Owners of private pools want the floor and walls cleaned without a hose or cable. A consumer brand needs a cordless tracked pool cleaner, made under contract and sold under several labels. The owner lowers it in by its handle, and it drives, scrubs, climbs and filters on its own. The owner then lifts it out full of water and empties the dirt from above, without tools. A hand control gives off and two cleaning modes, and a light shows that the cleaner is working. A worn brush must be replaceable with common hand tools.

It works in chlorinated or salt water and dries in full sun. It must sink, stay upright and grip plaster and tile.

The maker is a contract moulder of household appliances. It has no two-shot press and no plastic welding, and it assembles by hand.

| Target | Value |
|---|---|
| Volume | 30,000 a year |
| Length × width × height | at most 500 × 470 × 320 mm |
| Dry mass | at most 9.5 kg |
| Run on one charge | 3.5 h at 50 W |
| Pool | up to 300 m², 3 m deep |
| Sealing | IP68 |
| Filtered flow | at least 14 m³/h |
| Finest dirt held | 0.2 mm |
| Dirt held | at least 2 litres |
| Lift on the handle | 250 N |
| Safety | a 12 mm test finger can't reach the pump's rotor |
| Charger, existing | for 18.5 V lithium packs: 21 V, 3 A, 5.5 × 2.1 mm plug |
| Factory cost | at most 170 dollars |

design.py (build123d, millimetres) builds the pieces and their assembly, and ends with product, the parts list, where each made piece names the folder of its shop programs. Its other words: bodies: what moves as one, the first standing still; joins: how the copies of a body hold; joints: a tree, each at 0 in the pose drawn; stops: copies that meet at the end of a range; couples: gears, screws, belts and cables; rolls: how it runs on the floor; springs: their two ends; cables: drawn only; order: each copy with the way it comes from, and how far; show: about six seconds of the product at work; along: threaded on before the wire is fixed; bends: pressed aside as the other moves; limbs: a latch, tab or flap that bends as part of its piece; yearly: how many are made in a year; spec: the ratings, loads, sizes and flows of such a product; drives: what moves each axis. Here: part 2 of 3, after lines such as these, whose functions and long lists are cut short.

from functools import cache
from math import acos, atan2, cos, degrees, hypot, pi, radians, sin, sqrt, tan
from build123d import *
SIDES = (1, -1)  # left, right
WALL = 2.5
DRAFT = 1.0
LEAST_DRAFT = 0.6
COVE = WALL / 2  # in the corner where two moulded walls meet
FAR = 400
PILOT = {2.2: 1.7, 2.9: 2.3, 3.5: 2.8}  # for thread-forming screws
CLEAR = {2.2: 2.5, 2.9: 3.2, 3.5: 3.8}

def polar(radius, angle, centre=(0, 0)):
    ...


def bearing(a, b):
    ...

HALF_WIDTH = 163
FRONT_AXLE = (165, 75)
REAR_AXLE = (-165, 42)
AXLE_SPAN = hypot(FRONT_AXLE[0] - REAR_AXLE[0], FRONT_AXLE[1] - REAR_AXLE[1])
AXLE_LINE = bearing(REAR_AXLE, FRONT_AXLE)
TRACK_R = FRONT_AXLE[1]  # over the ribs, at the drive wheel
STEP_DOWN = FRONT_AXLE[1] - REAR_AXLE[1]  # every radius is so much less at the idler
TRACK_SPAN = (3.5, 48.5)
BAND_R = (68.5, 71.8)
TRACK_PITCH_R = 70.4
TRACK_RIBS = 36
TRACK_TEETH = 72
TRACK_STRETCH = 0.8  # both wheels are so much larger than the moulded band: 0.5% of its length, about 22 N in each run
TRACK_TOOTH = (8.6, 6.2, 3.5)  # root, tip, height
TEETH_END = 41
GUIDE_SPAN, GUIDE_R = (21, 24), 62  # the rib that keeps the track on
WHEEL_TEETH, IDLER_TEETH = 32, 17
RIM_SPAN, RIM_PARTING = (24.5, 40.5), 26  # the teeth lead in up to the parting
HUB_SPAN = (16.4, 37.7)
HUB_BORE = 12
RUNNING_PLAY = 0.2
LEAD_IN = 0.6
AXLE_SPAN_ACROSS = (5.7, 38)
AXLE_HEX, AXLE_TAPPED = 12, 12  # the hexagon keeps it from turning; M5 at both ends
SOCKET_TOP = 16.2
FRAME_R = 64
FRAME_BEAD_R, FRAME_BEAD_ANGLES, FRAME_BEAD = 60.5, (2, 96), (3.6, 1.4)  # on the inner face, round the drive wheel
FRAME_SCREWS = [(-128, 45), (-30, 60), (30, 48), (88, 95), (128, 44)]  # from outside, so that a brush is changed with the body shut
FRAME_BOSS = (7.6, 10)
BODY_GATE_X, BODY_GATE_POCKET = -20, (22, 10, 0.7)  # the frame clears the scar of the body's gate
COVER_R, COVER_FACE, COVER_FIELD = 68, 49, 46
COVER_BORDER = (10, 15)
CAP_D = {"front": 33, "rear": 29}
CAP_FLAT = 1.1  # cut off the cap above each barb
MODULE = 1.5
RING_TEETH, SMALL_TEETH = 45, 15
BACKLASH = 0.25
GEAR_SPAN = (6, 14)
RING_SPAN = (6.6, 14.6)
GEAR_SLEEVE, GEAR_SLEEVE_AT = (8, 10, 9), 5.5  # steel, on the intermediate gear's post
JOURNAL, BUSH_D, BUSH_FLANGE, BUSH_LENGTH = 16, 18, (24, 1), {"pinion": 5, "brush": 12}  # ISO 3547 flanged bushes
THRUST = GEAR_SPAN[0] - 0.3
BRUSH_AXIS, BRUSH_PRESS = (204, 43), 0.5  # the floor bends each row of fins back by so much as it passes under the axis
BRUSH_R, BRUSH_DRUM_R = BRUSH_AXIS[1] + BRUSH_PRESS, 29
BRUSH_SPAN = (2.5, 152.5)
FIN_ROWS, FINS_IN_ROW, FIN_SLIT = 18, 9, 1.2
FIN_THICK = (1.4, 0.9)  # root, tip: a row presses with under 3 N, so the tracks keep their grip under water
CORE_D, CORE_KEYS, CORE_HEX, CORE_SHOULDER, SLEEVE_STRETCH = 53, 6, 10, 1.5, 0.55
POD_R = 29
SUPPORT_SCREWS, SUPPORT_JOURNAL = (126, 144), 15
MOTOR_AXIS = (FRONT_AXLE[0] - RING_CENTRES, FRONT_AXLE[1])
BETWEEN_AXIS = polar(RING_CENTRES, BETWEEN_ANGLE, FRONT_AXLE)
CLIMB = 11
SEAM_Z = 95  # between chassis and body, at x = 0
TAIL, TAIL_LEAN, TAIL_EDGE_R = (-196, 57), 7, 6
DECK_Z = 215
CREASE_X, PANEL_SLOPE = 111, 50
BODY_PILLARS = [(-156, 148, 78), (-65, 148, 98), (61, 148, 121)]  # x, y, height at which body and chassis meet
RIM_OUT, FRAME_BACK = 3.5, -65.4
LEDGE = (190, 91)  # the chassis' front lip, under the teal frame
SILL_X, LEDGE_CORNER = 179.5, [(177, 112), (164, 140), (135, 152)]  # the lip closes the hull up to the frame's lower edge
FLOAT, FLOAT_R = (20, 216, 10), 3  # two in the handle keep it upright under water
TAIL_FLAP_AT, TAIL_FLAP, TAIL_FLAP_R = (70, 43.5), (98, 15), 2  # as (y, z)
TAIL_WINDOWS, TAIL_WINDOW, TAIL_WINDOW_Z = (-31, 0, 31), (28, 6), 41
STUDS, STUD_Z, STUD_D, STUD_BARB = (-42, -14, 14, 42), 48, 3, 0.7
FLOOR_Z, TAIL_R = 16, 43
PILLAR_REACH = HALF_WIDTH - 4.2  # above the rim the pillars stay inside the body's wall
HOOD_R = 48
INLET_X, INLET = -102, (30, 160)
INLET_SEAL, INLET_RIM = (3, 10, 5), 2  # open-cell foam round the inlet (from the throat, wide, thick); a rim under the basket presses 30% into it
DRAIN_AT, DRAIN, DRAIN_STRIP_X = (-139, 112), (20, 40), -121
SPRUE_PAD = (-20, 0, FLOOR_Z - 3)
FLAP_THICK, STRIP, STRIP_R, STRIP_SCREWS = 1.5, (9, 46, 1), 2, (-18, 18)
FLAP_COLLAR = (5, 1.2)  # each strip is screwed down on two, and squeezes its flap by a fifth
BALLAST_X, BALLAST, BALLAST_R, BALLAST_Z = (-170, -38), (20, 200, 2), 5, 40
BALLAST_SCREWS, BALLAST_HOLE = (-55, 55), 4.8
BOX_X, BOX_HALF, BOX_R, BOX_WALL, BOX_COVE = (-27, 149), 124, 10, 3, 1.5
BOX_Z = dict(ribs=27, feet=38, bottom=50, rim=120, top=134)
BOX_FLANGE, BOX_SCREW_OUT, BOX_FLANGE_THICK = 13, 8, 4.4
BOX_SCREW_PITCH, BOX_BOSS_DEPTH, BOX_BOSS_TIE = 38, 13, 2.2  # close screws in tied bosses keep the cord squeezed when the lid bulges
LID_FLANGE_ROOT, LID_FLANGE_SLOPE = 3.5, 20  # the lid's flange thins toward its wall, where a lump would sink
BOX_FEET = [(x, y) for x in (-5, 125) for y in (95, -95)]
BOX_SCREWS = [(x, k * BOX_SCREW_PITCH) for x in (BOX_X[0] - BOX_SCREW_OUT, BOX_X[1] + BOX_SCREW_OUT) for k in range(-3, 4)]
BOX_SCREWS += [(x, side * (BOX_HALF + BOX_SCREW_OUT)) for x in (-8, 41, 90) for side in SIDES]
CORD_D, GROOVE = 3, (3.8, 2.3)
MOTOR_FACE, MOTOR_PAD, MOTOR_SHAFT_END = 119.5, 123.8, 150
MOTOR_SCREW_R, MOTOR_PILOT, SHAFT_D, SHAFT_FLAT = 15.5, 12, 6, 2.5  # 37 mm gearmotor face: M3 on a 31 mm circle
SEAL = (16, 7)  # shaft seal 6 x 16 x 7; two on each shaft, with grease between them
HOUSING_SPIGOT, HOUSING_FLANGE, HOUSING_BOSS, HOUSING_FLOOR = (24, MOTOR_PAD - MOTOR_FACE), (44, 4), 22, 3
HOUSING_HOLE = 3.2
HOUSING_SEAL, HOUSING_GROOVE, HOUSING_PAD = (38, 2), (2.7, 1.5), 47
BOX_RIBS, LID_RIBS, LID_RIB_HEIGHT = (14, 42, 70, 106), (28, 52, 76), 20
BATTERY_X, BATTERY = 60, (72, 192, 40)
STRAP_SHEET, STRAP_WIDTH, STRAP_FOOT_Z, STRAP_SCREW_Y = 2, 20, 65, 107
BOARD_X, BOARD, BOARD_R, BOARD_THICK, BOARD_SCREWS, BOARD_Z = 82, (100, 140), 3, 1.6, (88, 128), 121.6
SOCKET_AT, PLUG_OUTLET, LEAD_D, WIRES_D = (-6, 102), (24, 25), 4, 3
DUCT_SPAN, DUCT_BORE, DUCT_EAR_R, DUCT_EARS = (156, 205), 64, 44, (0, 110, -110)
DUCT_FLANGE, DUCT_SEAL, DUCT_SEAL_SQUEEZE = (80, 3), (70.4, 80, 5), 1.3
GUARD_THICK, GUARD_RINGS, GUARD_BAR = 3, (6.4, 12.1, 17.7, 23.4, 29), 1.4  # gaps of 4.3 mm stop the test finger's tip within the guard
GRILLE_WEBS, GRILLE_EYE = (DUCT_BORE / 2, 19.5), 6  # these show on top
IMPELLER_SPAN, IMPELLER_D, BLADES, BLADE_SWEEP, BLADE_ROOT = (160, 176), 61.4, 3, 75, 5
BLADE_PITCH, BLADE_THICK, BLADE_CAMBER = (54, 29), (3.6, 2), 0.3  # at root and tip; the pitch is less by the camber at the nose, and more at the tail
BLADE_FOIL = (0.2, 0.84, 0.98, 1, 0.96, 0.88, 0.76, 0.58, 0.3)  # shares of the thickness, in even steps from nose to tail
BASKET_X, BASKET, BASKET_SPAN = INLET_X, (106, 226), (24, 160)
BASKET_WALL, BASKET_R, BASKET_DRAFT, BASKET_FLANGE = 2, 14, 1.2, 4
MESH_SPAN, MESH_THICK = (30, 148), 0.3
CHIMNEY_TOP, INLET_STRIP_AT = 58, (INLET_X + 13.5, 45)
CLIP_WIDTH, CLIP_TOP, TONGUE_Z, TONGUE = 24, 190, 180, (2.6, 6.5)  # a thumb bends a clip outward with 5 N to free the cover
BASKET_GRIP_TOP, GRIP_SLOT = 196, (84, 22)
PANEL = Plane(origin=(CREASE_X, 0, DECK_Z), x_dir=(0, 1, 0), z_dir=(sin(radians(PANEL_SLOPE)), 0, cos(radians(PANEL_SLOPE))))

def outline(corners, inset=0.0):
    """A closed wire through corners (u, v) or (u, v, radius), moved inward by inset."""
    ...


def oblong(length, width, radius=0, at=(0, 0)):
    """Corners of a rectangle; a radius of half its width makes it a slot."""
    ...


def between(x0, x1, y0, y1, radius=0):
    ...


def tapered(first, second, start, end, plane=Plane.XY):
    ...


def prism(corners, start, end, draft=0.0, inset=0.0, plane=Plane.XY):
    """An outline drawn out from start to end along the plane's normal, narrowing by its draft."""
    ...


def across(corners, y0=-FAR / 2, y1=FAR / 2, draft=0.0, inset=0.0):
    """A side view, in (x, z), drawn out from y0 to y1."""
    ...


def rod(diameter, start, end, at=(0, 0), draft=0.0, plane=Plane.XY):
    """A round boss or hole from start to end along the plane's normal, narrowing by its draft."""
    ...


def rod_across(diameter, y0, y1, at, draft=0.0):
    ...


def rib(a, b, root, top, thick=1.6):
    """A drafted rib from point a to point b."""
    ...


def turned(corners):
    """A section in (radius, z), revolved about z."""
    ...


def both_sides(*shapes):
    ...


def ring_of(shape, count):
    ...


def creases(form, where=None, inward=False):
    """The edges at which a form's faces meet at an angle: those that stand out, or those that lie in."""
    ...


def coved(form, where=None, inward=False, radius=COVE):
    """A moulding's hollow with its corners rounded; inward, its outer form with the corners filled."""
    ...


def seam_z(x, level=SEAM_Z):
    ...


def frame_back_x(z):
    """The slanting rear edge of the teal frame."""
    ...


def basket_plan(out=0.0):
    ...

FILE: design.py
# ======================================================================== running gear; z is outward from the chassis' side


def teardrop(radius, inset=0.0):
    """The outline round both axles, with that radius at the drive wheel: origin there, the idler along -x."""
    big, small, lean = radius - inset, radius - inset - STEP_DOWN, 90 + AXLE_LINE
    rear = (-AXLE_SPAN, 0)
    return Wire([
        Edge.make_three_point_arc(polar(big, -lean), (big, 0), polar(big, lean)),
        Edge.make_line(polar(big, lean), polar(small, lean, rear)),
        Edge.make_three_point_arc(polar(small, lean, rear), polar(small, 180, rear), polar(small, -lean, rear)),
        Edge.make_line(polar(small, -lean, rear), polar(big, -lean)),
    ])


def teardrop_solid(first, second, start, end):
    if first == second:
        return Solid.extrude(Face(teardrop(first)).moved(Location((0, 0, start))), (0, 0, end - start))
    return tapered(teardrop(first), teardrop(second), start, end)


TRACK_PATH = teardrop(TRACK_PITCH_R)


def along_track(count, start):
    """Evenly spaced places on the track's pitch line, from its nose; y points out of the loop."""
    nose = TRACK_PATH.param_at_point((TRACK_PITCH_R, 0))
    shares = [(nose + (k + start) / count) % 1 for k in range(count)]
    return [Location(TRACK_PATH @ s, (0, 0, bearing((0, 0), tuple(TRACK_PATH % s)) + 180)) for s in shares]


def make_track():
    root, tip, height = TRACK_TOOTH
    inner, outer, crest = BAND_R[0] - TRACK_PITCH_R, BAND_R[1] - TRACK_PITCH_R, TRACK_R - TRACK_PITCH_R
    flank_of_rib = [(6, outer - 0.8), (3.1, outer + 0.4, 2), (1.6, crest, 1)]
    tread = prism([*flank_of_rib, *((-u, *rest) for u, *rest in flank_of_rib[::-1])], *TRACK_SPAN)
    tooth = prism([(-root / 2 - 0.2, inner + 0.6), (-tip / 2, inner - height), (tip / 2, inner - height), (root / 2 + 0.2, inner + 0.6)], TRACK_SPAN[0], TEETH_END)
    with BuildPart() as track:
        add(teardrop_solid(BAND_R[1], BAND_R[1], *TRACK_SPAN) - teardrop_solid(BAND_R[0], BAND_R[0], *TRACK_SPAN))
        add(teardrop_solid(BAND_R[0] + 1, BAND_R[0] + 1, *GUIDE_SPAN) - teardrop_solid(GUIDE_R, GUIDE_R, *GUIDE_SPAN))
        add([tread.moved(place) for place in along_track(TRACK_RIBS, 0.5)] + [tooth.moved(place) for place in along_track(TRACK_TEETH, 0)])
    return track.part


def gear(teeth, start, end):
    """An involute spur gear of 20 degrees, with a tooth on +x; the teeth have their lead-in at end."""
    pitch = MODULE * teeth / 2
    base, root, tip = pitch * cos(radians(20)), pitch - 1.25 * MODULE, pitch + MODULE
    involute = lambda r: tan(acos(base / r)) - acos(base / r)
    half = lambda r: degrees(pi / 2 / teeth - BACKLASH / 4 / pitch + involute(pitch) - involute(max(r, base)))
    foot, edges = max(base, root), []
    for k in range(teeth):
        middle, step = 360 * k / teeth, 360 / teeth
        for side in SIDES:
            edges.append(Edge.make_three_point_arc(*(polar(r, middle + side * half(r)) for r in (foot, pitch, tip))))
            if root < base:
                edges.append(Edge.make_line(polar(root, middle + side * half(root)), polar(base, middle + side * half(base))))
        edges.append(Edge.make_line(polar(tip, middle - half(tip)), polar(tip, middle + half(tip))))
        edges.append(Edge.make_three_point_arc(polar(root, middle + half(root)), polar(root, middle + step / 2), polar(root, middle + step - half(root))))
    way = 1 if end > start else -1
    blank = turned([(0, start), (tip + 1, start), (tip + 1, end - 1.5 * way), (tip - 2, end), (0, end)])
    return Solid.extrude(Face(Wire(edges)).moved(Location((0, 0, start))), (0, 0, end - start)) & blank


def sprocket_rim(teeth, radius, first):
    """The toothed rim that carries the track; its first tooth stands at that angle."""
    root, corners = radius - TRACK_STRETCH - TRACK_TOOTH[2] - 0.1, []
    for k in range(teeth):
        middle = first + 360 * k / teeth
        foot, crest = degrees((pi * root / teeth - TRACK_TOOTH[1] / 2 - 0.75) / root), degrees((pi * radius / teeth - TRACK_TOOTH[0] / 2 - 0.6) / radius)
        corners += [polar(root, middle - foot), polar(radius, middle - crest), polar(radius, middle + crest), polar(root, middle + foot)]
    rim = prism(corners, RIM_PARTING, RIM_SPAN[1], LEAST_DRAFT) + tapered(outline(corners), outline(corners, 1), RIM_PARTING, RIM_SPAN[0])
    return rim - rod(2 * root - 4.6, RIM_SPAN[0] + WALL, RIM_SPAN[1] + 1, draft=-DRAFT)


def hub(parting):
    return [rod(HUB_BORE + 6, parting, end, draft=DRAFT) for end in HUB_SPAN]


def hub_bore():
    """Its draft runs one way and the axle is turned to match, so the hub bears over its whole length and can't rock."""
    r, (low, high) = HUB_BORE / 2, HUB_SPAN
    return turned([(0, low), (r + 0.4, low), (r, low + 0.4), (r - (high - low - 0.4) * tan(radians(LEAST_DRAFT)), high), (0, high)])


def wheel_dish(inset):
    """The dished middle of the drive wheel, which clears the small gears."""
    middle, low, high = 20 + inset, RING_SPAN[1] + inset, RIM_SPAN[0] + 4
    return turned([(0, middle), (13 + inset / 4, middle), (24 + inset / 4, low), (38.2 - inset, low), (38.6 - inset, high), (0, high)])


def make_drive_wheel():
    with BuildPart() as wheel:
        add(sprocket_rim(WHEEL_TEETH, BAND_R[0] + TRACK_STRETCH, 180 / WHEEL_TEETH))
        add(wheel_dish(0).split(Plane.XY.offset(RIM_SPAN[0] + 1), Keep.BOTTOM))
        add(wheel_dish(WALL), mode=Mode.SUBTRACT)
        add(gear(RING_TEETH, *RING_SPAN[::-1]) - rod(58.6, RING_SPAN[0] - 1, RING_SPAN[1], draft=DRAFT))
        add(hub(21))
        fillet(creases(wheel.part, lambda edge: edge.is_closed, inward=True), COVE)
        add(ring_of(rib((8, 0), (63.2, 0), 14, 33, 2) & (wheel_dish(1) + rod(130, RIM_SPAN[0] + 1, 40)), 8))
        add(hub_bore(), mode=Mode.SUBTRACT)
    return wheel.part


def make_idler():
    radius = BAND_R[0] + TRACK_STRETCH - STEP_DOWN
    with BuildPart() as idler:
        add(sprocket_rim(IDLER_TEETH, radius, 180 + 180 / IDLER_TEETH))
        add(hub(RIM_SPAN[0] + 1))
        fillet(creases(idler.part, lambda edge: edge.is_closed, inward=True), COVE)
        add(ring_of(rib((8, 0), (radius - 5.4, 0), RIM_SPAN[0] + 1, 33, 1.8), 6))
        add(hub_bore(), mode=Mode.SUBTRACT)
    return idler.part


def d_bore(start, end, draft=0.0):
    """A 6 mm motor shaft with its flat toward +x; with draft, a bore that is tight on it at start."""
    return rod(SHAFT_D, start, end, draft=-draft) & prism(between(-9, SHAFT_FLAT, -9, 9), start, end, -draft)


SHAFT_END = MOTOR_SHAFT_END - HALF_WIDTH
PINION_MOUTH = SHAFT_END - 12
DRIVE_PIN, DRIVE_PIN_BACK = (2, 12), 9.8  # a spring pin, so far behind the shaft's end, carries the torque
SHOULDER, SHOULDER_HEAD, SHOULDER_THREAD = (4, 5), (7, 3), 7  # ISO 7379 shoulder screw, which keeps the pinion on without clamping it
PINION_FLOAT = 0.4  # round the shaft, so that the box may lie 0.4 mm out of line with the frame's bush


def make_pinion():
    """It runs in the frame's bush, and its slot floats on the shaft's pin."""
    low, high = GEAR_SPAN
    journal, mouth, web = (JOURNAL - RUNNING_PLAY) / 2, PINION_MOUTH, (SHAFT_END + 0.5, SHAFT_END + SHOULDER[1] - 0.3)
    bore = SHAFT_D / 2 + PINION_FLOAT
    with BuildPart() as pinion:
        add(gear(SMALL_TEETH, low, high))
        add(turned([(0, mouth), (5.9, mouth), (6.5, mouth + LEAD_IN), (6.8, -4), (journal, -1), (journal, low), (0, low)]))
        add(turned([(0, mouth), (bore + 0.12 + LEAD_IN, mouth), (bore + 0.12, mouth + LEAD_IN), (bore, web[0]), (0, web[0])]), mode=Mode.SUBTRACT)
        add([rod(SHOULDER[0] + 1.2, *web), rod(SHOULDER_HEAD[0] + 1.4, web[1], high, draft=-DRAFT), rod(10.6, -1, high, draft=-DRAFT), rod(12.5, low + WALL, high + 1, draft=-DRAFT)], mode=Mode.SUBTRACT)
        add(prism(oblong(DRIVE_PIN[0] + 0.2, 16), SHAFT_END - DRIVE_PIN_BACK + 1.8, mouth), mode=Mode.SUBTRACT)
    return pinion.part


def make_intermediate_gear():
    with BuildPart() as wheel:
        add(gear(SMALL_TEETH, *GEAR_SPAN[::-1]))
        bore = GEAR_SLEEVE[1] + RUNNING_PLAY
        add([rod(bore, *GEAR_SPAN), rod(bore + 2 * LEAD_IN, GEAR_SPAN[0], GEAR_SPAN[0] + LEAD_IN, draft=45)], mode=Mode.SUBTRACT)
    return wheel.part


def hexagon(across_flats):
    return [polar(across_flats / 2 / cos(pi / 6), 60 * k) for k in range(6)]


CORE_SPAN = (BRUSH_SPAN[0] - HALF_WIDTH, BRUSH_SPAN[1] - HALF_WIDTH)
SPIGOT_END = GEAR_SPAN[1] - 2 * WALL


def make_brush_gear():
    with BuildPart() as wheel:
        add(gear(SMALL_TEETH, *GEAR_SPAN))
        end, journal = CORE_SPAN[1] + 0.5, (JOURNAL - 0.1) / 2
        add(turned([(0, GEAR_SPAN[0]), (journal, GEAR_SPAN[0]), (journal - 0.16, end + 0.4), (journal - 0.56, end), (0, end)]))
        socket = prism(hexagon(CORE_HEX + 0.1), SPIGOT_END, CORE_SPAN[1], -LEAST_DRAFT)
        add([socket, rod(CLEAR[3.5], 0, 20), rod(12.5, SPIGOT_END + WALL, 15, draft=-DRAFT)], mode=Mode.SUBTRACT)
    return wheel.part


def core_form(play=0.0):
    """The brush core's drum with its keys."""
    low, high = CORE_SPAN
    key = prism(between(CORE_D / 2 - 8, CORE_D / 2 + 1.2 + play, -3.5, 3.5), low, high, LEAST_DRAFT)
    return rod(CORE_D + 2 * play, low, high, draft=LEAST_DRAFT).fuse(*ring_of(key, CORE_KEYS))


def core_hollow():
    return rod(CORE_D - 2 * WALL, CORE_SPAN[0], CORE_SPAN[1] - WALL, draft=LEAST_DRAFT)


def make_brush_core():
    with BuildPart() as core:
        add(core_form())
        add([prism(hexagon(CORE_HEX), SPIGOT_END - 1.5, CORE_SPAN[1], -LEAST_DRAFT), prism(hexagon(CORE_HEX), SPIGOT_END - 1.5, SPIGOT_END, 30)])
        # a lead-in for the sleeve, and a shoulder for it to stop on
        (low, high), r = CORE_SPAN, CORE_D / 2
        add(turned([(r - 3, high), (r + 3, high), (r + 3, high - 6)]), mode=Mode.SUBTRACT)
        add(rod(2 * BRUSH_DRUM_R - 1, low, low + CORE_SHOULDER))
        add(ring_of(rod(9, CORE_SPAN[1] + 1, CORE_SPAN[1] - 4, (0, 16.5)), 4), mode=Mode.SUBTRACT)  # let the air out and the water in
        add([core_hollow(), rod(PILOT[3.5], SPIGOT_END, SPIGOT_END - 12, draft=LEAST_DRAFT), rod(5.4, CORE_SPAN[1] - 3, SPIGOT_END - 12, draft=LEAST_DRAFT)], mode=Mode.SUBTRACT)
    return core.part


def make_brush_sleeve():
    low, high = CORE_SPAN[0] + CORE_SHOULDER, CORE_SPAN[1]
    pitch = (high - low + FIN_SLIT) / FINS_IN_ROW
    root, tip = (thick / 2 for thick in FIN_THICK)
    fin = [(BRUSH_DRUM_R - 1, -root), (BRUSH_R, -tip), (BRUSH_R, tip), (BRUSH_DRUM_R - 1, root)]
    slits = [prism(between(BRUSH_DRUM_R + 2, BRUSH_R + 1, -2, 2), low + k * pitch - FIN_SLIT, low + k * pitch) for k in range(1, FINS_IN_ROW)]
    with BuildPart() as sleeve:
        add(rod(2 * BRUSH_DRUM_R, low, high) - core_form(-SLEEVE_STRETCH))
        add(ring_of(prism(fin, low, high).cut(*slits).rotate(Axis.Z, 180 / FIN_ROWS), FIN_ROWS))
    return sleeve.part


def support_holes(start=FLOOR_Z - 4):
    return [rod_across(CLEAR[3.5], start, FLOOR_Z + 0.5, (x, 0)) for x in SUPPORT_SCREWS]


def make_brush_support():
    """Drawn in the side view; z runs across the robot."""
    x, z = BRUSH_AXIS
    journal = CORE_D - 2 * WALL - 0.6
    neck = x - HOOD_R  # its back bears on the chassis' hood
    with BuildPart() as support:
        with BuildSketch():
            with Locations(BRUSH_AXIS):
                Circle(CORE_D / 2)
            Polygon((neck - 6, FLOOR_Z - 3), (neck + 12, FLOOR_Z - 3), (x - 5, z - 22), (x - 15, z + 10), (neck + 0.1, z - 3), (neck - 0.2, FLOOR_Z), (neck - 6, FLOOR_Z), align=None)
        extrude(amount=2, both=True)
        for side in SIDES:
            add([rod(journal, 0, side * SUPPORT_JOURNAL, BRUSH_AXIS, LEAST_DRAFT), rod(journal - 0.32, side * SUPPORT_JOURNAL, side * (SUPPORT_JOURNAL + 1.5), BRUSH_AXIS, 30)])
            add(prism(between(SUPPORT_SCREWS[0] - 6, neck + 8, FLOOR_Z - 3, FLOOR_Z), 0, side * 6, LEAST_DRAFT))
        add([*(rod(journal - 5, 0, side * (SUPPORT_JOURNAL + 2), BRUSH_AXIS, -LEAST_DRAFT) for side in SIDES), *support_holes()], mode=Mode.SUBTRACT)
    return support.part


AXLE_JOURNAL, AXLE_CHAMFER = HUB_BORE - RUNNING_PLAY, (AXLE_HEX / 2 - 0.5, 30)  # the hexagon's end: from that radius, at that angle
AXLE_TIP = AXLE_JOURNAL - 2 * (AXLE_SPAN_ACROSS[1] - LEAD_IN - SOCKET_TOP) * tan(radians(LEAST_DRAFT))


def make_stub_axle():
    low, high = AXLE_SPAN_ACROSS
    journal, (start, angle) = AXLE_JOURNAL / 2, AXLE_CHAMFER
    outside = [(start, low), (start + 2, low + 2 * tan(radians(angle))), (start + 2, SOCKET_TOP), (journal, SOCKET_TOP), (AXLE_TIP / 2, high - LEAD_IN), (AXLE_TIP / 2 - LEAD_IN, high)]
    with BuildPart() as axle:
        with BuildSketch(Plane.XZ):
            Polygon((2.5, low), *outside, (2.5, high), (2.5, high - AXLE_TAPPED), (2.1, high - AXLE_TAPPED), (2.1, low + AXLE_TAPPED), (2.5, low + AXLE_TAPPED), align=None)
        revolve(axis=Axis.Z)
        add(prism(hexagon(AXLE_HEX), low, high), mode=Mode.INTERSECT)
    return axle.part


def frame_pockets():
    """For the body's gate, the heads of the axles' screws, and the chassis' bosses."""
    scar = prism(oblong(*BODY_GATE_POCKET[:2], 3, (BODY_GATE_X, seam_z(BODY_GATE_X) + 1)), 0, BODY_GATE_POCKET[2], 30)
    return [scar] + [rod(11.4, 0, AXLE_SPAN_ACROSS[0] - WALL, at, DRAFT) for at in (FRONT_AXLE, REAR_AXLE)] + [rod(FRAME_BOSS[0] + 0.5, 0, FRAME_BOSS[1], at, DRAFT) for at in FRAME_SCREWS]


@cache
def make_right_frame():
    """Drawn in the side view (x, z of the robot); z is outward."""
    lay = Location((*FRONT_AXLE, 0), (0, 0, AXLE_LINE))
    wall_top = GUIDE_SPAN[0] - 0.5
    lean = wall_top * tan(radians(DRAFT))
    with BuildPart() as frame:
        add([teardrop_solid(FRAME_R, FRAME_R - lean, 0, wall_top).moved(lay), rod(2 * POD_R, 0, WALL, BRUSH_AXIS)])
        room = teardrop_solid(FRAME_R - 2.8, FRAME_R - 2.8 + lean, WALL, wall_top).moved(lay)
        add([room, rod(32, WALL, wall_top + 1, BRUSH_AXIS, -DRAFT)], mode=Mode.SUBTRACT)
        # the guard ring and the bearing for the brush
        pod_end = CORE_SPAN[1] + 1
        add([rod(2 * POD_R, 0, pod_end, BRUSH_AXIS, DRAFT) - rod(2 * POD_R - 5, 0, pod_end - 1, BRUSH_AXIS, -DRAFT), rod(BUSH_D + 5, 0, pod_end, BRUSH_AXIS, DRAFT)])
        fillet(creases(frame.part, lambda edge: round(edge.center().Z, 1) in (0, WALL), inward=True), COVE)
        width, height = FRAME_BEAD
        bead = Face(outline([(FRAME_BEAD_R - width / 2, 0), (FRAME_BEAD_R + width / 2, 0), (FRAME_BEAD_R + width / 4, -height, 0.9), (FRAME_BEAD_R - width / 4, -height, 0.9)]))
        first, last = FRAME_BEAD_ANGLES
        add(Solid.revolve(bead.moved(Plane.XZ.location), last - first, Axis.Z).moved(Location((*FRONT_AXLE, 0), (0, 0, first))))
        # axle sockets with their gussets, gear bosses, screw bosses and ribs
        bosses = [rod(BUSH_D + 5.4, WALL, THRUST - BUSH_FLANGE[1], at, DRAFT) for at in (BRUSH_AXIS, MOTOR_AXIS)] + [rod(13.5, WALL, GEAR_SLEEVE_AT, BETWEEN_AXIS, DRAFT)]
        bosses += [rod(GEAR_SLEEVE[0], GEAR_SLEEVE_AT, GEAR_SLEEVE_AT + GEAR_SLEEVE[2] - 0.1, BETWEEN_AXIS, LEAST_DRAFT), *(rod(FRAME_BOSS[0] + 4.6, WALL, FRAME_BOSS[1] + WALL, at, DRAFT) for at in FRAME_SCREWS)]
        gusset = across([(7, 1), (24, 1), (24, 3.5), (7, SOCKET_TOP - 4)], -2, 2) & rib((6, 0), (25, 0), 1, SOCKET_TOP, 1.8)
        for at in (FRONT_AXLE, REAR_AXLE):
            bosses += [rod(18.5, WALL, SOCKET_TOP, at, DRAFT), *(g.rotate(Axis.Z, 15).moved(Location((*at, 0))) for g in ring_of(gusset, 6))]
        for x in (-100, -50, 0, 55):
            rise = FRAME_R - STEP_DOWN * (FRONT_AXLE[0] - x) / (FRONT_AXLE[0] - REAR_AXLE[0])
            bosses.append(rib((x, FRONT_AXLE[1] - FRAME_R + 1.5), (x, FRONT_AXLE[1] - FRAME_R + 2 * rise), 1, 12, 1.7) & teardrop_solid(FRAME_R - 1.5, FRAME_R - 1.5, 0, 20).moved(lay))
        add(bosses)
        holes = [rod(BUSH_D - 0.1, 0, side * 20, BRUSH_AXIS, -LEAST_DRAFT) for side in SIDES] + [rod(BUSH_D - 0.1, 0, 20, MOTOR_AXIS, -LEAST_DRAFT)]
        holes += [rod(PILOT[3.5], -1, 20, BETWEEN_AXIS), *(rod(4.2, 1, 20, at) for at in FRAME_SCREWS)]
        for at in (FRONT_AXLE, REAR_AXLE):
            holes += [prism(hexagon(AXLE_HEX), AXLE_SPAN_ACROSS[0], 20, -0.5).moved(Location((*at, 0))), rod(5.3, 0, 10, at)]
        add([*holes, *frame_pockets()], mode=Mode.SUBTRACT)
    return frame.part


def make_left_frame():
    with BuildPart() as frame:
        add(make_right_frame().mirror(Plane.XZ))
    return frame.part


CAP_PLACES = {"front": (0, 0), "rear": (-AXLE_SPAN, 0)}
WELL_FLOOR = AXLE_SPAN_ACROSS[1] + WALL


def cover_form(inset):
    edge = COVER_R - inset
    form = teardrop_solid(edge, edge - 0.15, TEETH_END + 0.6 - inset, COVER_FACE - inset)
    if not inset:
        form = form.fillet(1.5, form.faces().sort_by(Axis.Z)[-1].edges())
    shift = inset * 0.28
    field = teardrop_solid(COVER_R - COVER_BORDER[1] + shift, COVER_R - COVER_BORDER[0] + shift + 1, COVER_FIELD - inset, COVER_FACE + 0.6 - inset)
    return form - field


def cap_wells(wall=0.0):
    return [rod(CAP_D[end] + 1 + 2 * wall, WELL_FLOOR - wall * 1.25, COVER_FIELD + 1 - wall, at, -DRAFT) for end, at in CAP_PLACES.items()]


def make_side_cover():
    with BuildPart() as cover:
        add(cover_form(0) - cover_form(2.2))
        add(cap_wells(2))
        add(cap_wells(), mode=Mode.SUBTRACT)
        fillet(creases(cover.part, inward=True), 0.8)
        for end, at in CAP_PLACES.items():
            reach = CAP_D[end] / 2 - CAP_FLAT
            slots = ring_of(prism(between(reach - 3, reach + 0.15, -4.4, 4.4), WELL_FLOOR - 4, WELL_FLOOR + 1.5).rotate(Axis.Z, 90), 2)
            add([rod(5.3, WELL_FLOOR - 4, WELL_FLOOR + 1, at), *(slot.moved(Location((*at, 0))) for slot in slots)], mode=Mode.SUBTRACT)
    return cover.part


def axle_cap(diameter):
    reach, under = diameter / 2 - CAP_FLAT, COVER_FIELD - 2
    catch = WELL_FLOOR - WALL - 0.1
    with BuildPart() as cap:
        with BuildSketch(Plane.XY.offset(under)):
            Circle(diameter / 2)
            Rectangle(diameter + 2, 2 * reach - 0.2, mode=Mode.INTERSECT)
        extrude(amount=2)
        # a ring to stand on, and two snap legs
        add(rod(17, under, WELL_FLOOR, draft=DRAFT) - rod(14, under, WELL_FLOOR, draft=-DRAFT))
        leg = [(reach - 1.4, under), (reach - 0.1, under), (reach, catch), (reach + 0.65, catch), (reach + 0.65, catch - 0.4), (reach - 0.2, catch - 2.4), (reach - 1, catch - 2.4)]
        add(ring_of(prism(leg, -5, 5, plane=Plane.YZ) & prism(oblong(8, 2 * diameter), under, catch - 3, DRAFT), 2))
    return cap.part


def make_front_cap():
    return axle_cap(CAP_D["front"])


def make_rear_cap():
    return axle_cap(CAP_D["rear"])


# ======================================================================== chassis


@cache
def chassis_form(inset):
    hood_x, hood_z = BRUSH_AXIS[0] - HOOD_R, BRUSH_AXIS[1] + HOOD_R
    side_view = [(TAIL[0] + 0.9, FLOOR_Z, TAIL_R), (hood_x - 0.6, FLOOR_Z, 6), (hood_x + 0.6, hood_z, HOOD_R), (260, hood_z + 2), (260, 200), (TAIL[0] - 3, 200)]
    form = across(side_view, inset=inset)
    if inset:
        return form & prism(oblong(2 * FAR, 2 * (HALF_WIDTH - 3.2)), FLOOR_Z, 210, -0.5)
    form &= prism(oblong(2 * FAR, 2 * HALF_WIDTH), 0, 210)
    return form.fillet(2.5, [e for e in form.edges() if abs(e.center().Y) > HALF_WIDTH - 1 and e.center().X < 250 and e.center().Z < 150])


def chassis_zone():
    """All that lies below the chassis' rim."""
    knee = SEAM_Z - DECK_Z - (FRAME_BACK - PANEL.z_dir.X * -CREASE_X) / PANEL.z_dir.Z
    x = knee / (-PANEL.z_dir.X / PANEL.z_dir.Z - tan(radians(CLIMB)))
    return across([(-300, seam_z(-300)), (x, seam_z(x)), (frame_back_x(LEDGE[1]), LEDGE[1]), LEDGE, (LEDGE[0] + 1.5, -60), (-300, -60)])


def chassis_pillars():
    """Place and top of each hollow pillar that a screw goes up through."""
    return [((x, side * y), z) for x, y, z in BODY_PILLARS for side in SIDES] + [(at, BOX_Z["feet"]) for at in BOX_FEET]

def pillar(at, width, top, foot):
    """Round under the dry box; at the flanks it is a niche in the wall."""
    x, y = at
    if abs(y) < BOX_HALF:
        return rod(width, top, foot, at, -DRAFT)
    side = 1 if y > 0 else -1
    inner, outer = y - side * width / 2, side * (HALF_WIDTH + 4)
    return prism([(x - width / 2, inner, width / 2), (x + width / 2, inner, width / 2), (x + width / 2, outer), (x - width / 2, outer)], top, foot, -DRAFT)


def pillar_bores():
    return [pillar(at, 9.4, z - WALL, FLOOR_Z - 1) for at, z in chassis_pillars()]


def side_holes(start=HALF_WIDTH - 4, end=HALF_WIDTH + FRAME_BOSS[1]):
    return [rod_across(JOURNAL + 2, start, end, MOTOR_AXIS), *(rod_across(PILOT[3.5] + 0.15, end, start, at, LEAST_DRAFT) for at in FRAME_SCREWS)]


def inlet_plan(out=0.0):
    return oblong(INLET[0] + 2 * out, INLET[1] + 2 * out, 5 + out, (INLET_X, 0))


def inlet_throat():
    return prism(inlet_plan(), 33, FLOOR_Z - 1, -DRAFT)


def ballast_screws():
    return [(x, y) for x in BALLAST_X for y in BALLAST_SCREWS]


def ledge_corner(wall, outer):
    """The left corner of the front lip, hollow from below."""
    (_, inner), *_, (rear, _) = LEDGE_CORNER
    plan = [(LEDGE[0] + 6, inner), *LEDGE_CORNER, (rear, outer + wall), (LEDGE[0] + 6, outer + wall)]
    return prism(plan, LEDGE[1] - wall, FLOOR_Z - wall, -LEAST_DRAFT, wall)


def ledge_hollows():
    return both_sides(coved(ledge_corner(WALL, HALF_WIDTH - 3.4), lambda edge: edge.center().Z > FLOOR_Z and edge.center().X < LEDGE[0]))


def tail_holes():
    """The windows behind the tail's flaps, and the holes for their studs."""
    middle, start, end = TAIL_FLAP_AT[0], TAIL[0] - 2, TAIL[0] + 14
    windows = [prism(oblong(*TAIL_WINDOW, 2, (middle + y, TAIL_WINDOW_Z)), start, end, DRAFT, -0.1, Plane.YZ) for y in TAIL_WINDOWS]
    return both_sides(*windows, *(rod(STUD_D + 0.1, start, end, (middle + y, STUD_Z), plane=Plane.YZ) for y in STUDS))


def strip_screws(x, y):
    """The screws of a left and a right clamping strip."""
    return [(x, side * y + offset) for side in SIDES for offset in STRIP_SCREWS]


def make_chassis():
    floor = FLOOR_Z + WALL
    pillars = [pillar(at, 13.8, z + 1.5, FLOOR_Z) for at, z in chassis_pillars()]
    with BuildPart() as chassis:
        add(chassis_form(0) - coved(chassis_form(WALL).cut(*pillars), lambda edge: edge.center().X < 250 and edge.center().Z < 150))
        add(chassis_zone(), mode=Mode.INTERSECT)
        add(tail_holes(), mode=Mode.SUBTRACT)
        # the front lip, the inlet's chimney, the pillars' heads, bosses and ribs
        sill = rib((SILL_X, -LEDGE_CORNER[0][1] - 1), (SILL_X, LEDGE_CORNER[0][1] + 1), BRUSH_AXIS[1] + 30, LEDGE[1], 2.4)
        add([part & chassis_form(1.2) & chassis_zone() for part in (sill, *both_sides(ledge_corner(0, HALF_WIDTH)))])
        fillet(creases(chassis.part, lambda edge: edge.center().X > LEDGE_CORNER[-1][0] - 2, inward=True), COVE)
        add(prism(inlet_plan(2), 32, floor - 1, -DRAFT))
        fillet(creases(chassis.part, lambda edge: abs(edge.center().X - INLET_X) < INLET[0] and abs(edge.center().Y) < INLET[1] * 0.6, inward=True), 1)
        inside_body = prism(oblong(2 * FAR, 2 * PILLAR_REACH), FLOOR_Z, 200) - chassis_zone()
        heads = [part & inside_body for part in pillars[: 2 * len(BODY_PILLARS)]]
        bosses = [(at, BALLAST_Z) for at in ballast_screws()] + [((x, 0), FLOOR_Z + 12) for x in SUPPORT_SCREWS]
        ribs = [rib((x, -HALF_WIDTH + 2), (x, HALF_WIDTH - 2), floor - 1, floor + 5) for x in (-45, 15, 80)]
        ribs += [rib((-45, y), (BRUSH_AXIS[0] - HOOD_R - 2, y), floor - 1, floor + 5) for y in (-30, 30)]
        add([*heads, *(rod(7.6, floor - 1, z, at, DRAFT) & chassis_form(1.2) for at, z in bosses), *ribs])
        add([rod(6, floor - 1, FLOOR_Z + 8, at, DRAFT) + rod(FLAP_COLLAR[0], floor, FLOOR_Z - FLAP_COLLAR[1], at) for at in strip_screws(DRAIN_STRIP_X, DRAIN_AT[1])])
        add([rod(6, FLOOR_Z + 1, SPRUE_PAD[2], SPRUE_PAD[:2], 3), *both_sides(*(rod_across(FRAME_BOSS[0], HALF_WIDTH, HALF_WIDTH + FRAME_BOSS[1], at, DRAFT) for at in FRAME_SCREWS))])
        holes = [rod(8.9, z, z + 2, at) for at, z in chassis_pillars()] + [rod(CLEAR[3.5], z - 4, z + 1, at) for at, z in chassis_pillars()]
        holes += [rod(PILOT[3.5] + 0.1, BALLAST_Z, floor, at, LEAST_DRAFT) & chassis_form(WALL) for at in ballast_screws()]
        holes += [rod(PILOT[3.5], FLOOR_Z - 1, FLOOR_Z + 13, (x, 0)) for x in SUPPORT_SCREWS]
        holes += [rod(PILOT[2.9], FLOOR_Z - 2, FLOOR_Z + 9, at) for at in strip_screws(DRAIN_STRIP_X, DRAIN_AT[1])]
        drains = [prism(oblong(DRAIN[0], DRAIN[1] / 2 - 2, 3, (DRAIN_AT[0], DRAIN_AT[1] + side * (DRAIN[1] / 4 + 1))), FLOOR_Z - 1, floor + 1) for side in SIDES]
        add([*pillar_bores(), *ledge_hollows(), inlet_throat(), *holes, *both_sides(*drains, *side_holes())], mode=Mode.SUBTRACT)
    return chassis.part


DRAIN_FLAP = between(DRAIN_AT[0] - DRAIN[0] / 2 - 4, DRAIN_STRIP_X + 5, -DRAIN[1] / 2 - 4, DRAIN[1] / 2 + 4, 3)
INLET_FLAP = between(INLET_X - 19, INLET_STRIP_AT[0] + 5, -INLET[1] / 2 - 3, INLET[1] / 2 + 3, 3)
DRAIN_FLAP_HOLES = [(DRAIN_STRIP_X, y) for y in STRIP_SCREWS]
INLET_FLAP_HOLES = strip_screws(*INLET_STRIP_AT)


def flap(plan, holes, z):
    with BuildPart() as sheet:
        add(prism(plan, z, z + FLAP_THICK))
        add([rod(FLAP_COLLAR[0], z, z + FLAP_THICK, at) for at in holes], mode=Mode.SUBTRACT)
    return sheet.part


def make_drain_flap():
    return flap(DRAIN_FLAP, DRAIN_FLAP_HOLES, FLOOR_Z - FLAP_THICK)


def make_tail_flap():
    """It lies on the tail's curve, and hangs by its upper edge."""
    with BuildPart() as sheet:
        add(prism(oblong(*TAIL_FLAP, TAIL_FLAP_R, (0, TAIL_FLAP_AT[1])), TAIL[0] - 5, TAIL[0] + 20, plane=Plane.YZ))
        add(chassis_form(-FLAP_THICK), mode=Mode.INTERSECT)
        add(chassis_form(0), mode=Mode.SUBTRACT)
        # barbed studs, which are pulled through the wall
        neck = TAIL[0] + TAIL_R - sqrt((TAIL_R - WALL) ** 2 - (FLOOR_Z + TAIL_R - STUD_Z) ** 2)
        for y in STUDS:
            shank = rod(STUD_D, TAIL[0], neck + 2, (y, STUD_Z), plane=Plane.YZ)
            barb = rod(STUD_D + 2 * STUD_BARB, neck - 1, neck + 1.5, (y, STUD_Z), plane=Plane.YZ) + rod(STUD_D + 2 * STUD_BARB, neck + 1.5, neck + 4.5, (y, STUD_Z), 20, Plane.YZ)
            add([shank & chassis_form(-FLAP_THICK / 2), barb & chassis_form(WALL)])
    return sheet.part


def make_inlet_flap():
    return flap(INLET_FLAP, INLET_FLAP_HOLES, CHIMNEY_TOP)


def make_inlet_seal():
    """Self-adhesive; it keeps dirty water from passing between the chassis' inlet and the basket's."""
    out, width, thick = INLET_SEAL
    with BuildPart() as seal:
        add(prism(inlet_plan(out + width), 0, thick))
        add(prism(inlet_plan(out), 0, thick), mode=Mode.SUBTRACT)
    return seal.part


def make_flap_strip():
    with BuildPart() as strip:
        with BuildSketch():
            RectangleRounded(*STRIP[:2], STRIP_R)
            with Locations(*((0, y) for y in STRIP_SCREWS)):
                Circle(CLEAR[2.9] / 2, mode=Mode.SUBTRACT)
        extrude(amount=STRIP[2])
    return strip.part


def make_ballast():
    with BuildPart() as plate:
        with BuildSketch():
            RectangleRounded(*BALLAST[:2], BALLAST_R)
            with Locations(*((0, y) for y in BALLAST_SCREWS)):
                Circle(BALLAST_HOLE / 2, mode=Mode.SUBTRACT)
        extrude(amount=BALLAST[2])
    return plate.part


# ======================================================================== filter basket


def basket_form(inset):
    low, high = BASKET_SPAN
    return prism(basket_plan(), high + WALL, low + inset, BASKET_DRAFT, inset)


def chimney(inset):
    return prism(inlet_plan(4.7), BASKET_SPAN[0] - INLET_RIM - inset, CHIMNEY_TOP - inset, 0.5, inset)


def basket_windows(reach=20):
    """Mesh windows in the front wall and in the left one, and the eye of the left clip; the others mirror them."""
    low, high = MESH_SPAN[0] + 5, MESH_SPAN[1] - 5
    rows = [(low, (low + high) / 2 - 3), ((low + high) / 2 + 3, high)]
    wall_x, wall_y = BASKET_X + BASKET[0] / 2, BASKET[1] / 2
    front = [prism(between(y - 21, y + 21, *row, 3), wall_x - 8, wall_x + reach, plane=Plane.YZ) for y in (-72, -24, 24, 72) for row in rows]
    left = [across(between(BASKET_X + x - 16, BASKET_X + x + 16, *row, 3), wall_y - 8, wall_y + reach) for x in (-19, 19) for row in rows]
    return front, [*left, across(oblong(5, TONGUE[1] + 1.4, 0, (BASKET_X, TONGUE_Z - TONGUE[1] / 2 - 0.5)), wall_y - BASKET_WALL, wall_y + reach)]


@cache
def make_filter_mesh():
    with BuildPart() as mesh:
        add(basket_form(BASKET_WALL - MESH_THICK) - basket_form(BASKET_WALL))
        add(prism(oblong(2 * FAR, 2 * FAR), *MESH_SPAN), mode=Mode.INTERSECT)
    return mesh.part


def make_basket():
    high = BASKET_SPAN[1]
    front, left = basket_windows()
    with BuildPart() as basket:
        add([basket_form(0), prism(basket_plan(BASKET_FLANGE), high, high + WALL)])
        add(basket_form(BASKET_WALL), mode=Mode.SUBTRACT)
        add(both_sides(prism(oblong(CLIP_WIDTH, BASKET_WALL, 0, (BASKET_X, (BASKET[1] - BASKET_WALL) / 2)), high + WALL, CLIP_TOP, LEAST_DRAFT)))
        add(make_filter_mesh(), mode=Mode.SUBTRACT)
        add([*front, *(w.mirror(Plane.YZ.offset(BASKET_X)) for w in front), *both_sides(*left)], mode=Mode.SUBTRACT)
        add(chimney(0))
        mouth = prism(oblong(23, INLET[1] - 4, 4, (INLET_X - 4, 0)), CHIMNEY_TOP - 3, CHIMNEY_TOP + 1)
        add([chimney(BASKET_WALL), mouth], mode=Mode.SUBTRACT)
        add([prism(between(x - 2.8, x + 5, y - 2.8, y + 2.8, 1.5), CHIMNEY_TOP - 1, CHIMNEY_TOP - 8, DRAFT) for x, y in INLET_FLAP_HOLES])
        add([rod(FLAP_COLLAR[0], CHIMNEY_TOP, CHIMNEY_TOP + FLAP_COLLAR[1], at) for at in INLET_FLAP_HOLES])
        add([rod(PILOT[2.9], CHIMNEY_TOP + 2, CHIMNEY_TOP - 9, at) for at in INLET_FLAP_HOLES], mode=Mode.SUBTRACT)
    return basket.part


COVER_SEAT = BASKET_SPAN[1] + WALL
COVER_END = BASKET[1] / 2 - BASKET_WALL - 0.2
TONGUE_RAMP = [(COVER_END, TONGUE_Z - TONGUE[1]), (COVER_END + TONGUE[0], TONGUE_Z - 1)]


def grip_slot(reach=4):
    return prism(oblong(*GRIP_SLOT, 8, (0, COVER_SEAT + BASKET_WALL + 2 + GRIP_SLOT[1] / 2)), BASKET_X - 4, BASKET_X + reach, plane=Plane.YZ)


def make_basket_cover():
    """The grip is a beam from end to end, whose tongues pass right through the eyes of the basket's clips."""
    top, arch_half = COVER_SEAT + BASKET_WALL, GRIP_SLOT[0] / 2 + 8
    with BuildPart() as cover:
        add(prism(basket_plan(BASKET_FLANGE - 0.5), COVER_SEAT, top))
        add(both_sides(prism(oblong(CLIP_WIDTH + 0.8, 10, 0, (BASKET_X, COVER_END + 5)), COVER_SEAT, top)), mode=Mode.SUBTRACT)
        add(prism(basket_plan(), COVER_SEAT, COVER_SEAT - 4, 2, BASKET_WALL + 0.2) - prism(basket_plan(), COVER_SEAT, COVER_SEAT - 4, -DRAFT, BASKET_WALL + 1.9))
        half = [(COVER_END, top - 1), *TONGUE_RAMP, (COVER_END + TONGUE[0], TONGUE_Z), (arch_half + 10, TONGUE_Z, 10), (arch_half, BASKET_GRIP_TOP, 10)]
        beam = prism([*half, *((-y, *rest) for y, *rest in half[::-1])], BASKET_X - 3, BASKET_X + 3, plane=Plane.YZ)
        add((beam & prism(oblong(3.6, FAR, 0, (BASKET_X, 0)), top - 1, BASKET_GRIP_TOP + 1, LEAST_DRAFT)) - grip_slot())
        add(both_sides(rod(3, COVER_SEAT - 1, top + 1, (BASKET_X + 36, 80))), mode=Mode.SUBTRACT)  # let the air out
    return cover.part


# ======================================================================== dry box and pump

BOX_PLAN = between(*BOX_X, -BOX_HALF, BOX_HALF, BOX_R)
FACE_SCREWS = [polar(MOTOR_SCREW_R, a) for a in (90, 210, 330)]
MOTOR_SCREWS = [(MOTOR_AXIS[0] + u, MOTOR_AXIS[1] + v) for u, v in FACE_SCREWS]
HOUSING_SEAT, HOUSING_TOP = HOUSING_SPIGOT[1] + HOUSING_FLANGE[1], HOUSING_FLOOR + 2 * SEAL[1] + 0.5
PUMP_FACE, GUARD_Z = BOX_Z["top"] - BOX_WALL, DUCT_SPAN[0] - GUARD_THICK
BATTERY_Z = BOX_Z["bottom"] + BOX_WALL
PAD, PAD_SQUEEZE = (STRAP_WIDTH, 186, 3), 1
STRAP_RISE, STRAP_LEG, STRAP_END = BATTERY_Z + BATTERY[2] + PAD[2] - PAD_SQUEEZE - STRAP_FOOT_Z, BATTERY[1] / 2 + 1.5, STRAP_SCREW_Y + 7


def box_form(inset):
    floor = BOX_Z["bottom"] + inset
    return coved(prism(BOX_PLAN, BOX_Z["rim"], floor, DRAFT, inset), lambda edge: edge.center().Z < floor + 1, radius=BOX_COVE + BOX_WALL - inset)


def housing_holes(face):
    """For a seal housing's spigot, screws and O-ring; face is the motor's."""
    pad, (width, depth), middle = HOUSING_SPIGOT[1], HOUSING_GROOVE, sum(HOUSING_SEAL)
    groove = rod(middle + width, pad - depth, pad + 1, plane=face) - rod(middle - width, pad - depth, pad + 1, plane=face)
    return [groove, rod(HOUSING_SPIGOT[0] + 0.1, -1, pad + 1, plane=face), *(rod(HOUSING_HOLE, -1, pad + 1, at, plane=face) for at in FACE_SCREWS)]


def motor_face(side):
    """Its y points up, and its z out of the box."""
    return Plane(origin=(MOTOR_AXIS[0], side * MOTOR_FACE, MOTOR_AXIS[1]), x_dir=(-side, 0, 0), z_dir=(0, side, 0))


def make_seal_housing():
    """Its spigot bears on the motor's face through the wall: the screws clamp steel on steel, and the motor's heat passes to the water."""
    (spigot, wall), flange, boss, bore = HOUSING_SPIGOT, HOUSING_FLANGE[0] / 2, HOUSING_BOSS / 2, SEAL[0] / 2
    outside = [(spigot / 2 - LEAD_IN, 0), (spigot / 2, LEAD_IN), (spigot / 2, wall), (flange, wall), (flange, HOUSING_SEAT), (boss, HOUSING_SEAT), (boss, HOUSING_TOP)]
    inside = [(bore + LEAD_IN, HOUSING_TOP), (bore, HOUSING_TOP - 1), (bore, HOUSING_FLOOR), (MOTOR_PILOT / 2, HOUSING_FLOOR), (MOTOR_PILOT / 2, 0)]
    with BuildPart() as housing:
        with BuildSketch(Plane.XZ):
            Polygon(*outside, *inside, align=None)
        revolve(axis=Axis.Z)
        with Locations(*((*at, HOUSING_SEAT) for at in FACE_SCREWS)):
            Hole(HOUSING_HOLE / 2)
    return housing.part


def boss_tie(at):
    """A rib under the flange, from the middle of the wall to a rim screw's boss."""
    (x, y), inset = at, BOX_WALL / 2
    wall = (min(max(x, BOX_X[0] + inset), BOX_X[1] - inset), min(max(y, inset - BOX_HALF), BOX_HALF - inset))
    return rib(wall, at, BOX_Z["rim"] - 3, BOX_Z["rim"] - BOX_BOSS_DEPTH, BOX_BOSS_TIE)


def make_dry_box():
    rim, bottom, feet = BOX_Z["rim"], BOX_Z["bottom"], BOX_Z["feet"]
    x, z = MOTOR_AXIS
    with BuildPart() as box:
        add([box_form(0), prism(BOX_PLAN, rim, rim - BOX_FLANGE_THICK, DRAFT, -BOX_FLANGE)])
        fillet(creases(box.part, inward=True), BOX_COVE)
        add(box_form(BOX_WALL), mode=Mode.SUBTRACT)
        groove = prism(BOX_PLAN, rim - GROOVE[1], rim, inset=-1 - GROOVE[0] / 2) - prism(BOX_PLAN, rim - GROOVE[1], rim, inset=GROOVE[0] / 2 - 1)
        add(groove, mode=Mode.SUBTRACT)
        # pads with three level seats for the gearmotors, and pads outside for their seal housings
        pad = across([(x - 19, BATTERY_Z - 1), (x + 19, BATTERY_Z - 1), (x + 18.5, z + 23, 12), (x - 18.5, z + 23, 12)], MOTOR_FACE - 1, BOX_HALF - 2)
        pad &= prism(between(0, 200, MOTOR_FACE - 0.05, 200), BATTERY_Z - 1, rim, 0.55)
        seats = [across(between(u - 2.6, u + 2.6, v - 10, v + 3), MOTOR_FACE, MOTOR_FACE + 1) for u, v in MOTOR_SCREWS]
        add(both_sides(pad, *seats, rod_across(HOUSING_PAD, BOX_HALF - 2.8, MOTOR_PAD, MOTOR_AXIS)))
        # bosses, ribs against the water's pressure (all one way, so that they trap no air), and the battery's keys
        bosses = [rod(7.6, rim - 3, rim - BOX_BOSS_DEPTH, at, DRAFT) for at in BOX_SCREWS] + [rod(8.4, bottom + 1, feet, at, LEAST_DRAFT) for at in BOX_FEET]
        bosses += both_sides(rod(7.6, BATTERY_Z - 1, STRAP_FOOT_Z, (BATTERY_X, STRAP_SCREW_Y), DRAFT))
        ribs = both_sides(*(rib((BOX_X[0] + 3, y), (BOX_X[1] - 3, y), bottom + 1.5, BOX_Z["ribs"], 2.2) for y in BOX_RIBS))
        for side in SIDES:
            edge = BATTERY_X + side * (BATTERY[0] / 2 + 1.2)
            ribs += [rib((edge, -40), (edge, 40), BATTERY_Z - 1, BATTERY_Z + 8, 1.8), rib((BATTERY_X + side * 16, 97.2), (BATTERY_X + side * 32, 97.2), BATTERY_Z - 1, BATTERY_Z + 8, 1.8)]
            ribs.append(ribs[-1].mirror(Plane.XZ))
        add([*bosses, *ribs, *(boss_tie(at) for at in BOX_SCREWS)])
        pilots = [rod(PILOT[3.5] + 0.1, rim, rim - 11.5, at, LEAST_DRAFT) for at in BOX_SCREWS] + [rod(PILOT[3.5] + 0.1, feet, bottom, at, LEAST_DRAFT) for at in BOX_FEET]
        add([*pilots, *both_sides(rod(PILOT[2.9] + 0.1, STRAP_FOOT_Z, BATTERY_Z + 0.5, (BATTERY_X, STRAP_SCREW_Y), LEAST_DRAFT), *housing_holes(motor_face(1)))], mode=Mode.SUBTRACT)
    return box.part


def box_lid_room():
    return coved(prism(BOX_PLAN, BOX_Z["rim"] - 3, PUMP_FACE, DRAFT, BOX_WALL + 2.3), lambda edge: edge.center().Z > PUMP_FACE - 1, radius=BOX_COVE)


def board_screws():
    return [(BOARD_X + u * BOARD_SCREWS[0] / 2, v * BOARD_SCREWS[1] / 2) for u in SIDES for v in SIDES]


def make_box_lid():
    rim, top = BOX_Z["rim"], BOX_Z["top"]
    posts = [polar(DUCT_EAR_R, a) for a in DUCT_EARS]
    with BuildPart() as lid:
        add(prism(BOX_PLAN, rim, rim + BOX_FLANGE_THICK, DRAFT, -BOX_FLANGE))
        add(prism(BOX_PLAN, rim + LID_FLANGE_ROOT, rim + BOX_FLANGE_THICK + 1, LID_FLANGE_SLOPE - 90), mode=Mode.SUBTRACT)
        add([prism(BOX_PLAN, rim + 1, top, DRAFT, 2.3), prism(BOX_PLAN, rim, rim - 3, 3, BOX_WALL + 0.3)])
        fillet(creases(lid.part, lambda edge: edge.center().Z > rim + 1, inward=True), BOX_COVE)
        fillet(lid.faces().sort_by(Axis.Z)[-1].edges(), BOX_COVE + BOX_WALL)
        add(box_lid_room(), mode=Mode.SUBTRACT)
        ribs = [rib((x, 4 - BOX_HALF), (x, BOX_HALF - 4), PUMP_FACE + 1, rim + 4.5, 2) for x in (28, 82, 114)]
        ribs += [rib((BOX_X[0] + 4, y), (BOX_X[1] - 4, y), PUMP_FACE + 1, rim + 4.5, 2) for y in (-76, -28, 28, 76)]
        # outside, against the pressure of 3 m of water; low under the duct's mouth
        front, crest = BOX_X[1] - 5, top + LID_RIB_HEIGHT
        ribs += both_sides(*(rib((BOX_X[0] + 5 if y > DUCT_EAR_R else DUCT_BORE / 2, y), (front, y), top - 1, crest, 2.3) for y in LID_RIBS))
        ribs += [rib((DUCT_EAR_R + 7, 0), (front, 0), top - 1, crest, 2.3), *both_sides(rib((BOX_X[0] + 5, LID_RIBS[0]), (DUCT_EAR_R, LID_RIBS[0]), top - 1, top + 10, 2.2))]
        bosses = [rod(6.4, PUMP_FACE + 1, BOARD_Z, at, DRAFT) for at in board_screws()] + [rod(7.4, top - 1, GUARD_Z, at, DRAFT) for at in posts]
        add([*ribs, *bosses, rod(HOUSING_PAD, top - 1, PUMP_FACE + HOUSING_SPIGOT[1])])
        holes = [rod(CLEAR[3.5], rim - 1, rim + 5, at) for at in BOX_SCREWS] + housing_holes(Plane.XY.offset(PUMP_FACE))
        holes += [rod(PILOT[2.9], BOARD_Z, PUMP_FACE, at) for at in board_screws()] + [rod(PILOT[2.9], GUARD_Z, top + 0.5, at) for at in posts]
        add([*holes, *both_sides(rod(12.3, PUMP_FACE - 1, top + 1, SOCKET_AT))], mode=Mode.SUBTRACT)
    return lid.part


def make_battery_strap():
    """Origin under the middle of its feet."""
    t, rise, leg, end = STRAP_SHEET, STRAP_RISE, STRAP_LEG, STRAP_END
    under = [(end, 0), (leg, 0, 2 * t), (leg, rise, t)]
    over = [(end, t), (leg + t, t, t), (leg + t, rise + t, 2 * t)]
    flip = lambda half: [(-c[0], *c[1:]) for c in half]
    with BuildPart() as strap:
        add(prism([*under, *flip(under)[::-1], *flip(over), *over[::-1]], -STRAP_WIDTH / 2, STRAP_WIDTH / 2, plane=Plane.YZ))
        add(both_sides(rod(CLEAR[2.9], -1, 3, (0, STRAP_SCREW_Y))), mode=Mode.SUBTRACT)
    return strap.part


def make_battery_pad():
    """Self-adhesive; the strap squeezes it by a third."""
    with BuildPart() as pad:
        with BuildSketch():
            RectangleRounded(*PAD[:2], FLOAT_R)
        extrude(amount=PAD[2])
    return pad.part


def make_main_board():
    with BuildPart() as board:
        with BuildSketch():
            RectangleRounded(*BOARD, BOARD_R)
            with GridLocations(*BOARD_SCREWS, 2, 2):
                Circle(1.6, mode=Mode.SUBTRACT)
        extrude(amount=BOARD_THICK)
    return board.part


def duct_bore():
    low, high = DUCT_SPAN
    return turned([(0, low - 1), (DUCT_BORE / 2 + 2, low - 1), (DUCT_BORE / 2, low + 3, 4), (DUCT_BORE / 2 - 0.6, high + 1), (0, high + 1)])


def make_pump_duct():
    """The duct ends in the spider's web that shows on top."""
    low, high = DUCT_SPAN
    r = DUCT_BORE / 2
    with BuildPart() as duct:
        add(turned([(0, low), (DUCT_FLANGE[0] / 2, low), (DUCT_FLANGE[0] / 2, low + DUCT_FLANGE[1]), (r + 2.2, low + DUCT_FLANGE[1], 1), (r + 1.5, high), (0, high)]))
        with BuildSketch(Plane.XY.offset(low)):
            for angle in DUCT_EARS:
                with Locations(polar(DUCT_EAR_R - 4, angle)):
                    SlotCenterToCenter(8, 9, rotation=angle)
                with Locations(polar(DUCT_EAR_R, angle)):
                    Circle(CLEAR[2.9] / 2, mode=Mode.SUBTRACT)
        extrude(amount=3)
        add(duct_bore(), mode=Mode.SUBTRACT)
        with BuildSketch(Plane.XY.offset(high)):
            for corner in GRILLE_WEBS:
                RegularPolygon(corner + 1.1, 6)
                RegularPolygon(corner - 1.1, 6, mode=Mode.SUBTRACT)
            with PolarLocations(r / 2 + 2.5, 6):
                Rectangle(r - 5, 2)
            Circle(GRILLE_EYE + 1)
            Circle(GRILLE_EYE - 1, mode=Mode.SUBTRACT)
        extrude(amount=-3)
    return duct.part


def make_duct_seal():
    return ring(*DUCT_SEAL)


def make_intake_guard():
    r = DUCT_BORE / 2 + 2
    with BuildPart() as guard:
        with BuildSketch():
            Circle(r + 2.5)
            for angle in DUCT_EARS:
                with Locations(polar(DUCT_EAR_R - 4, angle)):
                    SlotCenterToCenter(8, 9, rotation=angle)
                with Locations(polar(DUCT_EAR_R, angle)):
                    Circle(CLEAR[2.9] / 2, mode=Mode.SUBTRACT)
            Circle(r, mode=Mode.SUBTRACT)
            for middle in GUARD_RINGS[::-1]:
                Circle(middle + GUARD_BAR / 2)
                Circle(middle - GUARD_BAR / 2, mode=Mode.SUBTRACT)
            with PolarLocations((r + 1 + GUARD_RINGS[0]) / 2, 6):
                Rectangle(r + 1 - GUARD_RINGS[0], GUARD_BAR)
        extrude(amount=GUARD_THICK)
    return guard.part


def along_blade(sizes, r):
    root, tip = sizes
    return root + (tip - root) * (r - BLADE_ROOT) / (IMPELLER_D / 2 - BLADE_ROOT)


def blade_z(share, r):
    """The height of a blade's middle surface at a share of its chord."""
    return IMPELLER_SPAN[0] + 1.6 + along_blade(BLADE_PITCH, r) * BLADE_SWEEP / 360 * share * (1 - BLADE_CAMBER * (1 - share))


def blade(drop=0, outer=IMPELLER_D / 2):
    """A left-handed blade, which lifts the water as it turns counter-clockwise and so tightens its nut; with a drop, the room from its middle surface so far down."""
    sections = []
    for k, thick in enumerate(BLADE_FOIL):
        share, lower, upper = k / (len(BLADE_FOIL) - 1), [], []
        for r in (BLADE_ROOT, outer):
            at, z, half = polar(r, -BLADE_SWEEP * share), blade_z(share, r), thick * along_blade(BLADE_THICK, r) / 2
            lower.append((*at, z - (drop or half)))
            upper.append((*at, z if drop else z + half))
        sections.append(Wire.make_polygon(lower + upper[::-1]))
    return Solid.make_loft(sections)


def make_impeller():
    low, high = IMPELLER_SPAN
    with BuildPart() as impeller:
        add(rod(13.4, low, high, draft=LEAST_DRAFT))
        add(ring_of(rod(14.4, high, low, draft=LEAST_DRAFT) & blade(20), BLADES))
        add(ring_of(blade(), BLADES))
        add(d_bore(low, high, LEAST_DRAFT), mode=Mode.SUBTRACT)
    return impeller.part


# ======================================================================== bought parts

GEARMOTOR, PUMP_MOTOR = (37, 70), (42, 62)
FACE_HOLES = [polar(MOTOR_SCREW_R, a) for a in range(30, 360, 60)]


def motor_case(size, waist):
    """The face lies at z = 0 and the shaft points to +z."""
    with BuildPart() as case:
        with BuildSketch(Plane.XZ):
            Polygon((0, -size[1]), (size[0] / 2 - 1, -size[1]), (size[0] / 2 - 0.5, -waist), (size[0] / 2, -waist), (size[0] / 2, 0), (MOTOR_PILOT / 2 - 0.03, 0), (MOTOR_PILOT / 2 - 0.03, 2.5), (0, 2.5), align=None)
        revolve(axis=Axis.Z)
        add([rod(SHAFT_D + 0.06, 3, -20.1), *(rod(3, 0, -9, at) for at in FACE_HOLES)], mode=Mode.SUBTRACT)
    return case.part


def make_gearmotor():
    return motor_case(GEARMOTOR, 27)


def make_pump_motor():
    return motor_case(PUMP_MOTOR, 10)


def make_gearmotor_shaft():
    end = MOTOR_SHAFT_END - MOTOR_FACE
    with BuildPart() as shaft:
        add([rod(SHAFT_D, -20, end - 1.5), rod(SHAFT_D, end - 1.5, end, draft=20)])  # tapered for the seals' lips
        add([rod(3, end, end - 8), rod_across(DRIVE_PIN[0], -4, 4, (0, end - DRIVE_PIN_BACK))], mode=Mode.SUBTRACT)
    return shaft.part


def make_drive_pin():
    with BuildPart() as pin:
        with BuildSketch(Plane.XZ):
            Circle(DRIVE_PIN[0] / 2 + 0.02)
            Circle(0.6, mode=Mode.SUBTRACT)
        extrude(amount=DRIVE_PIN[1] / 2, both=True)
    return pin.part
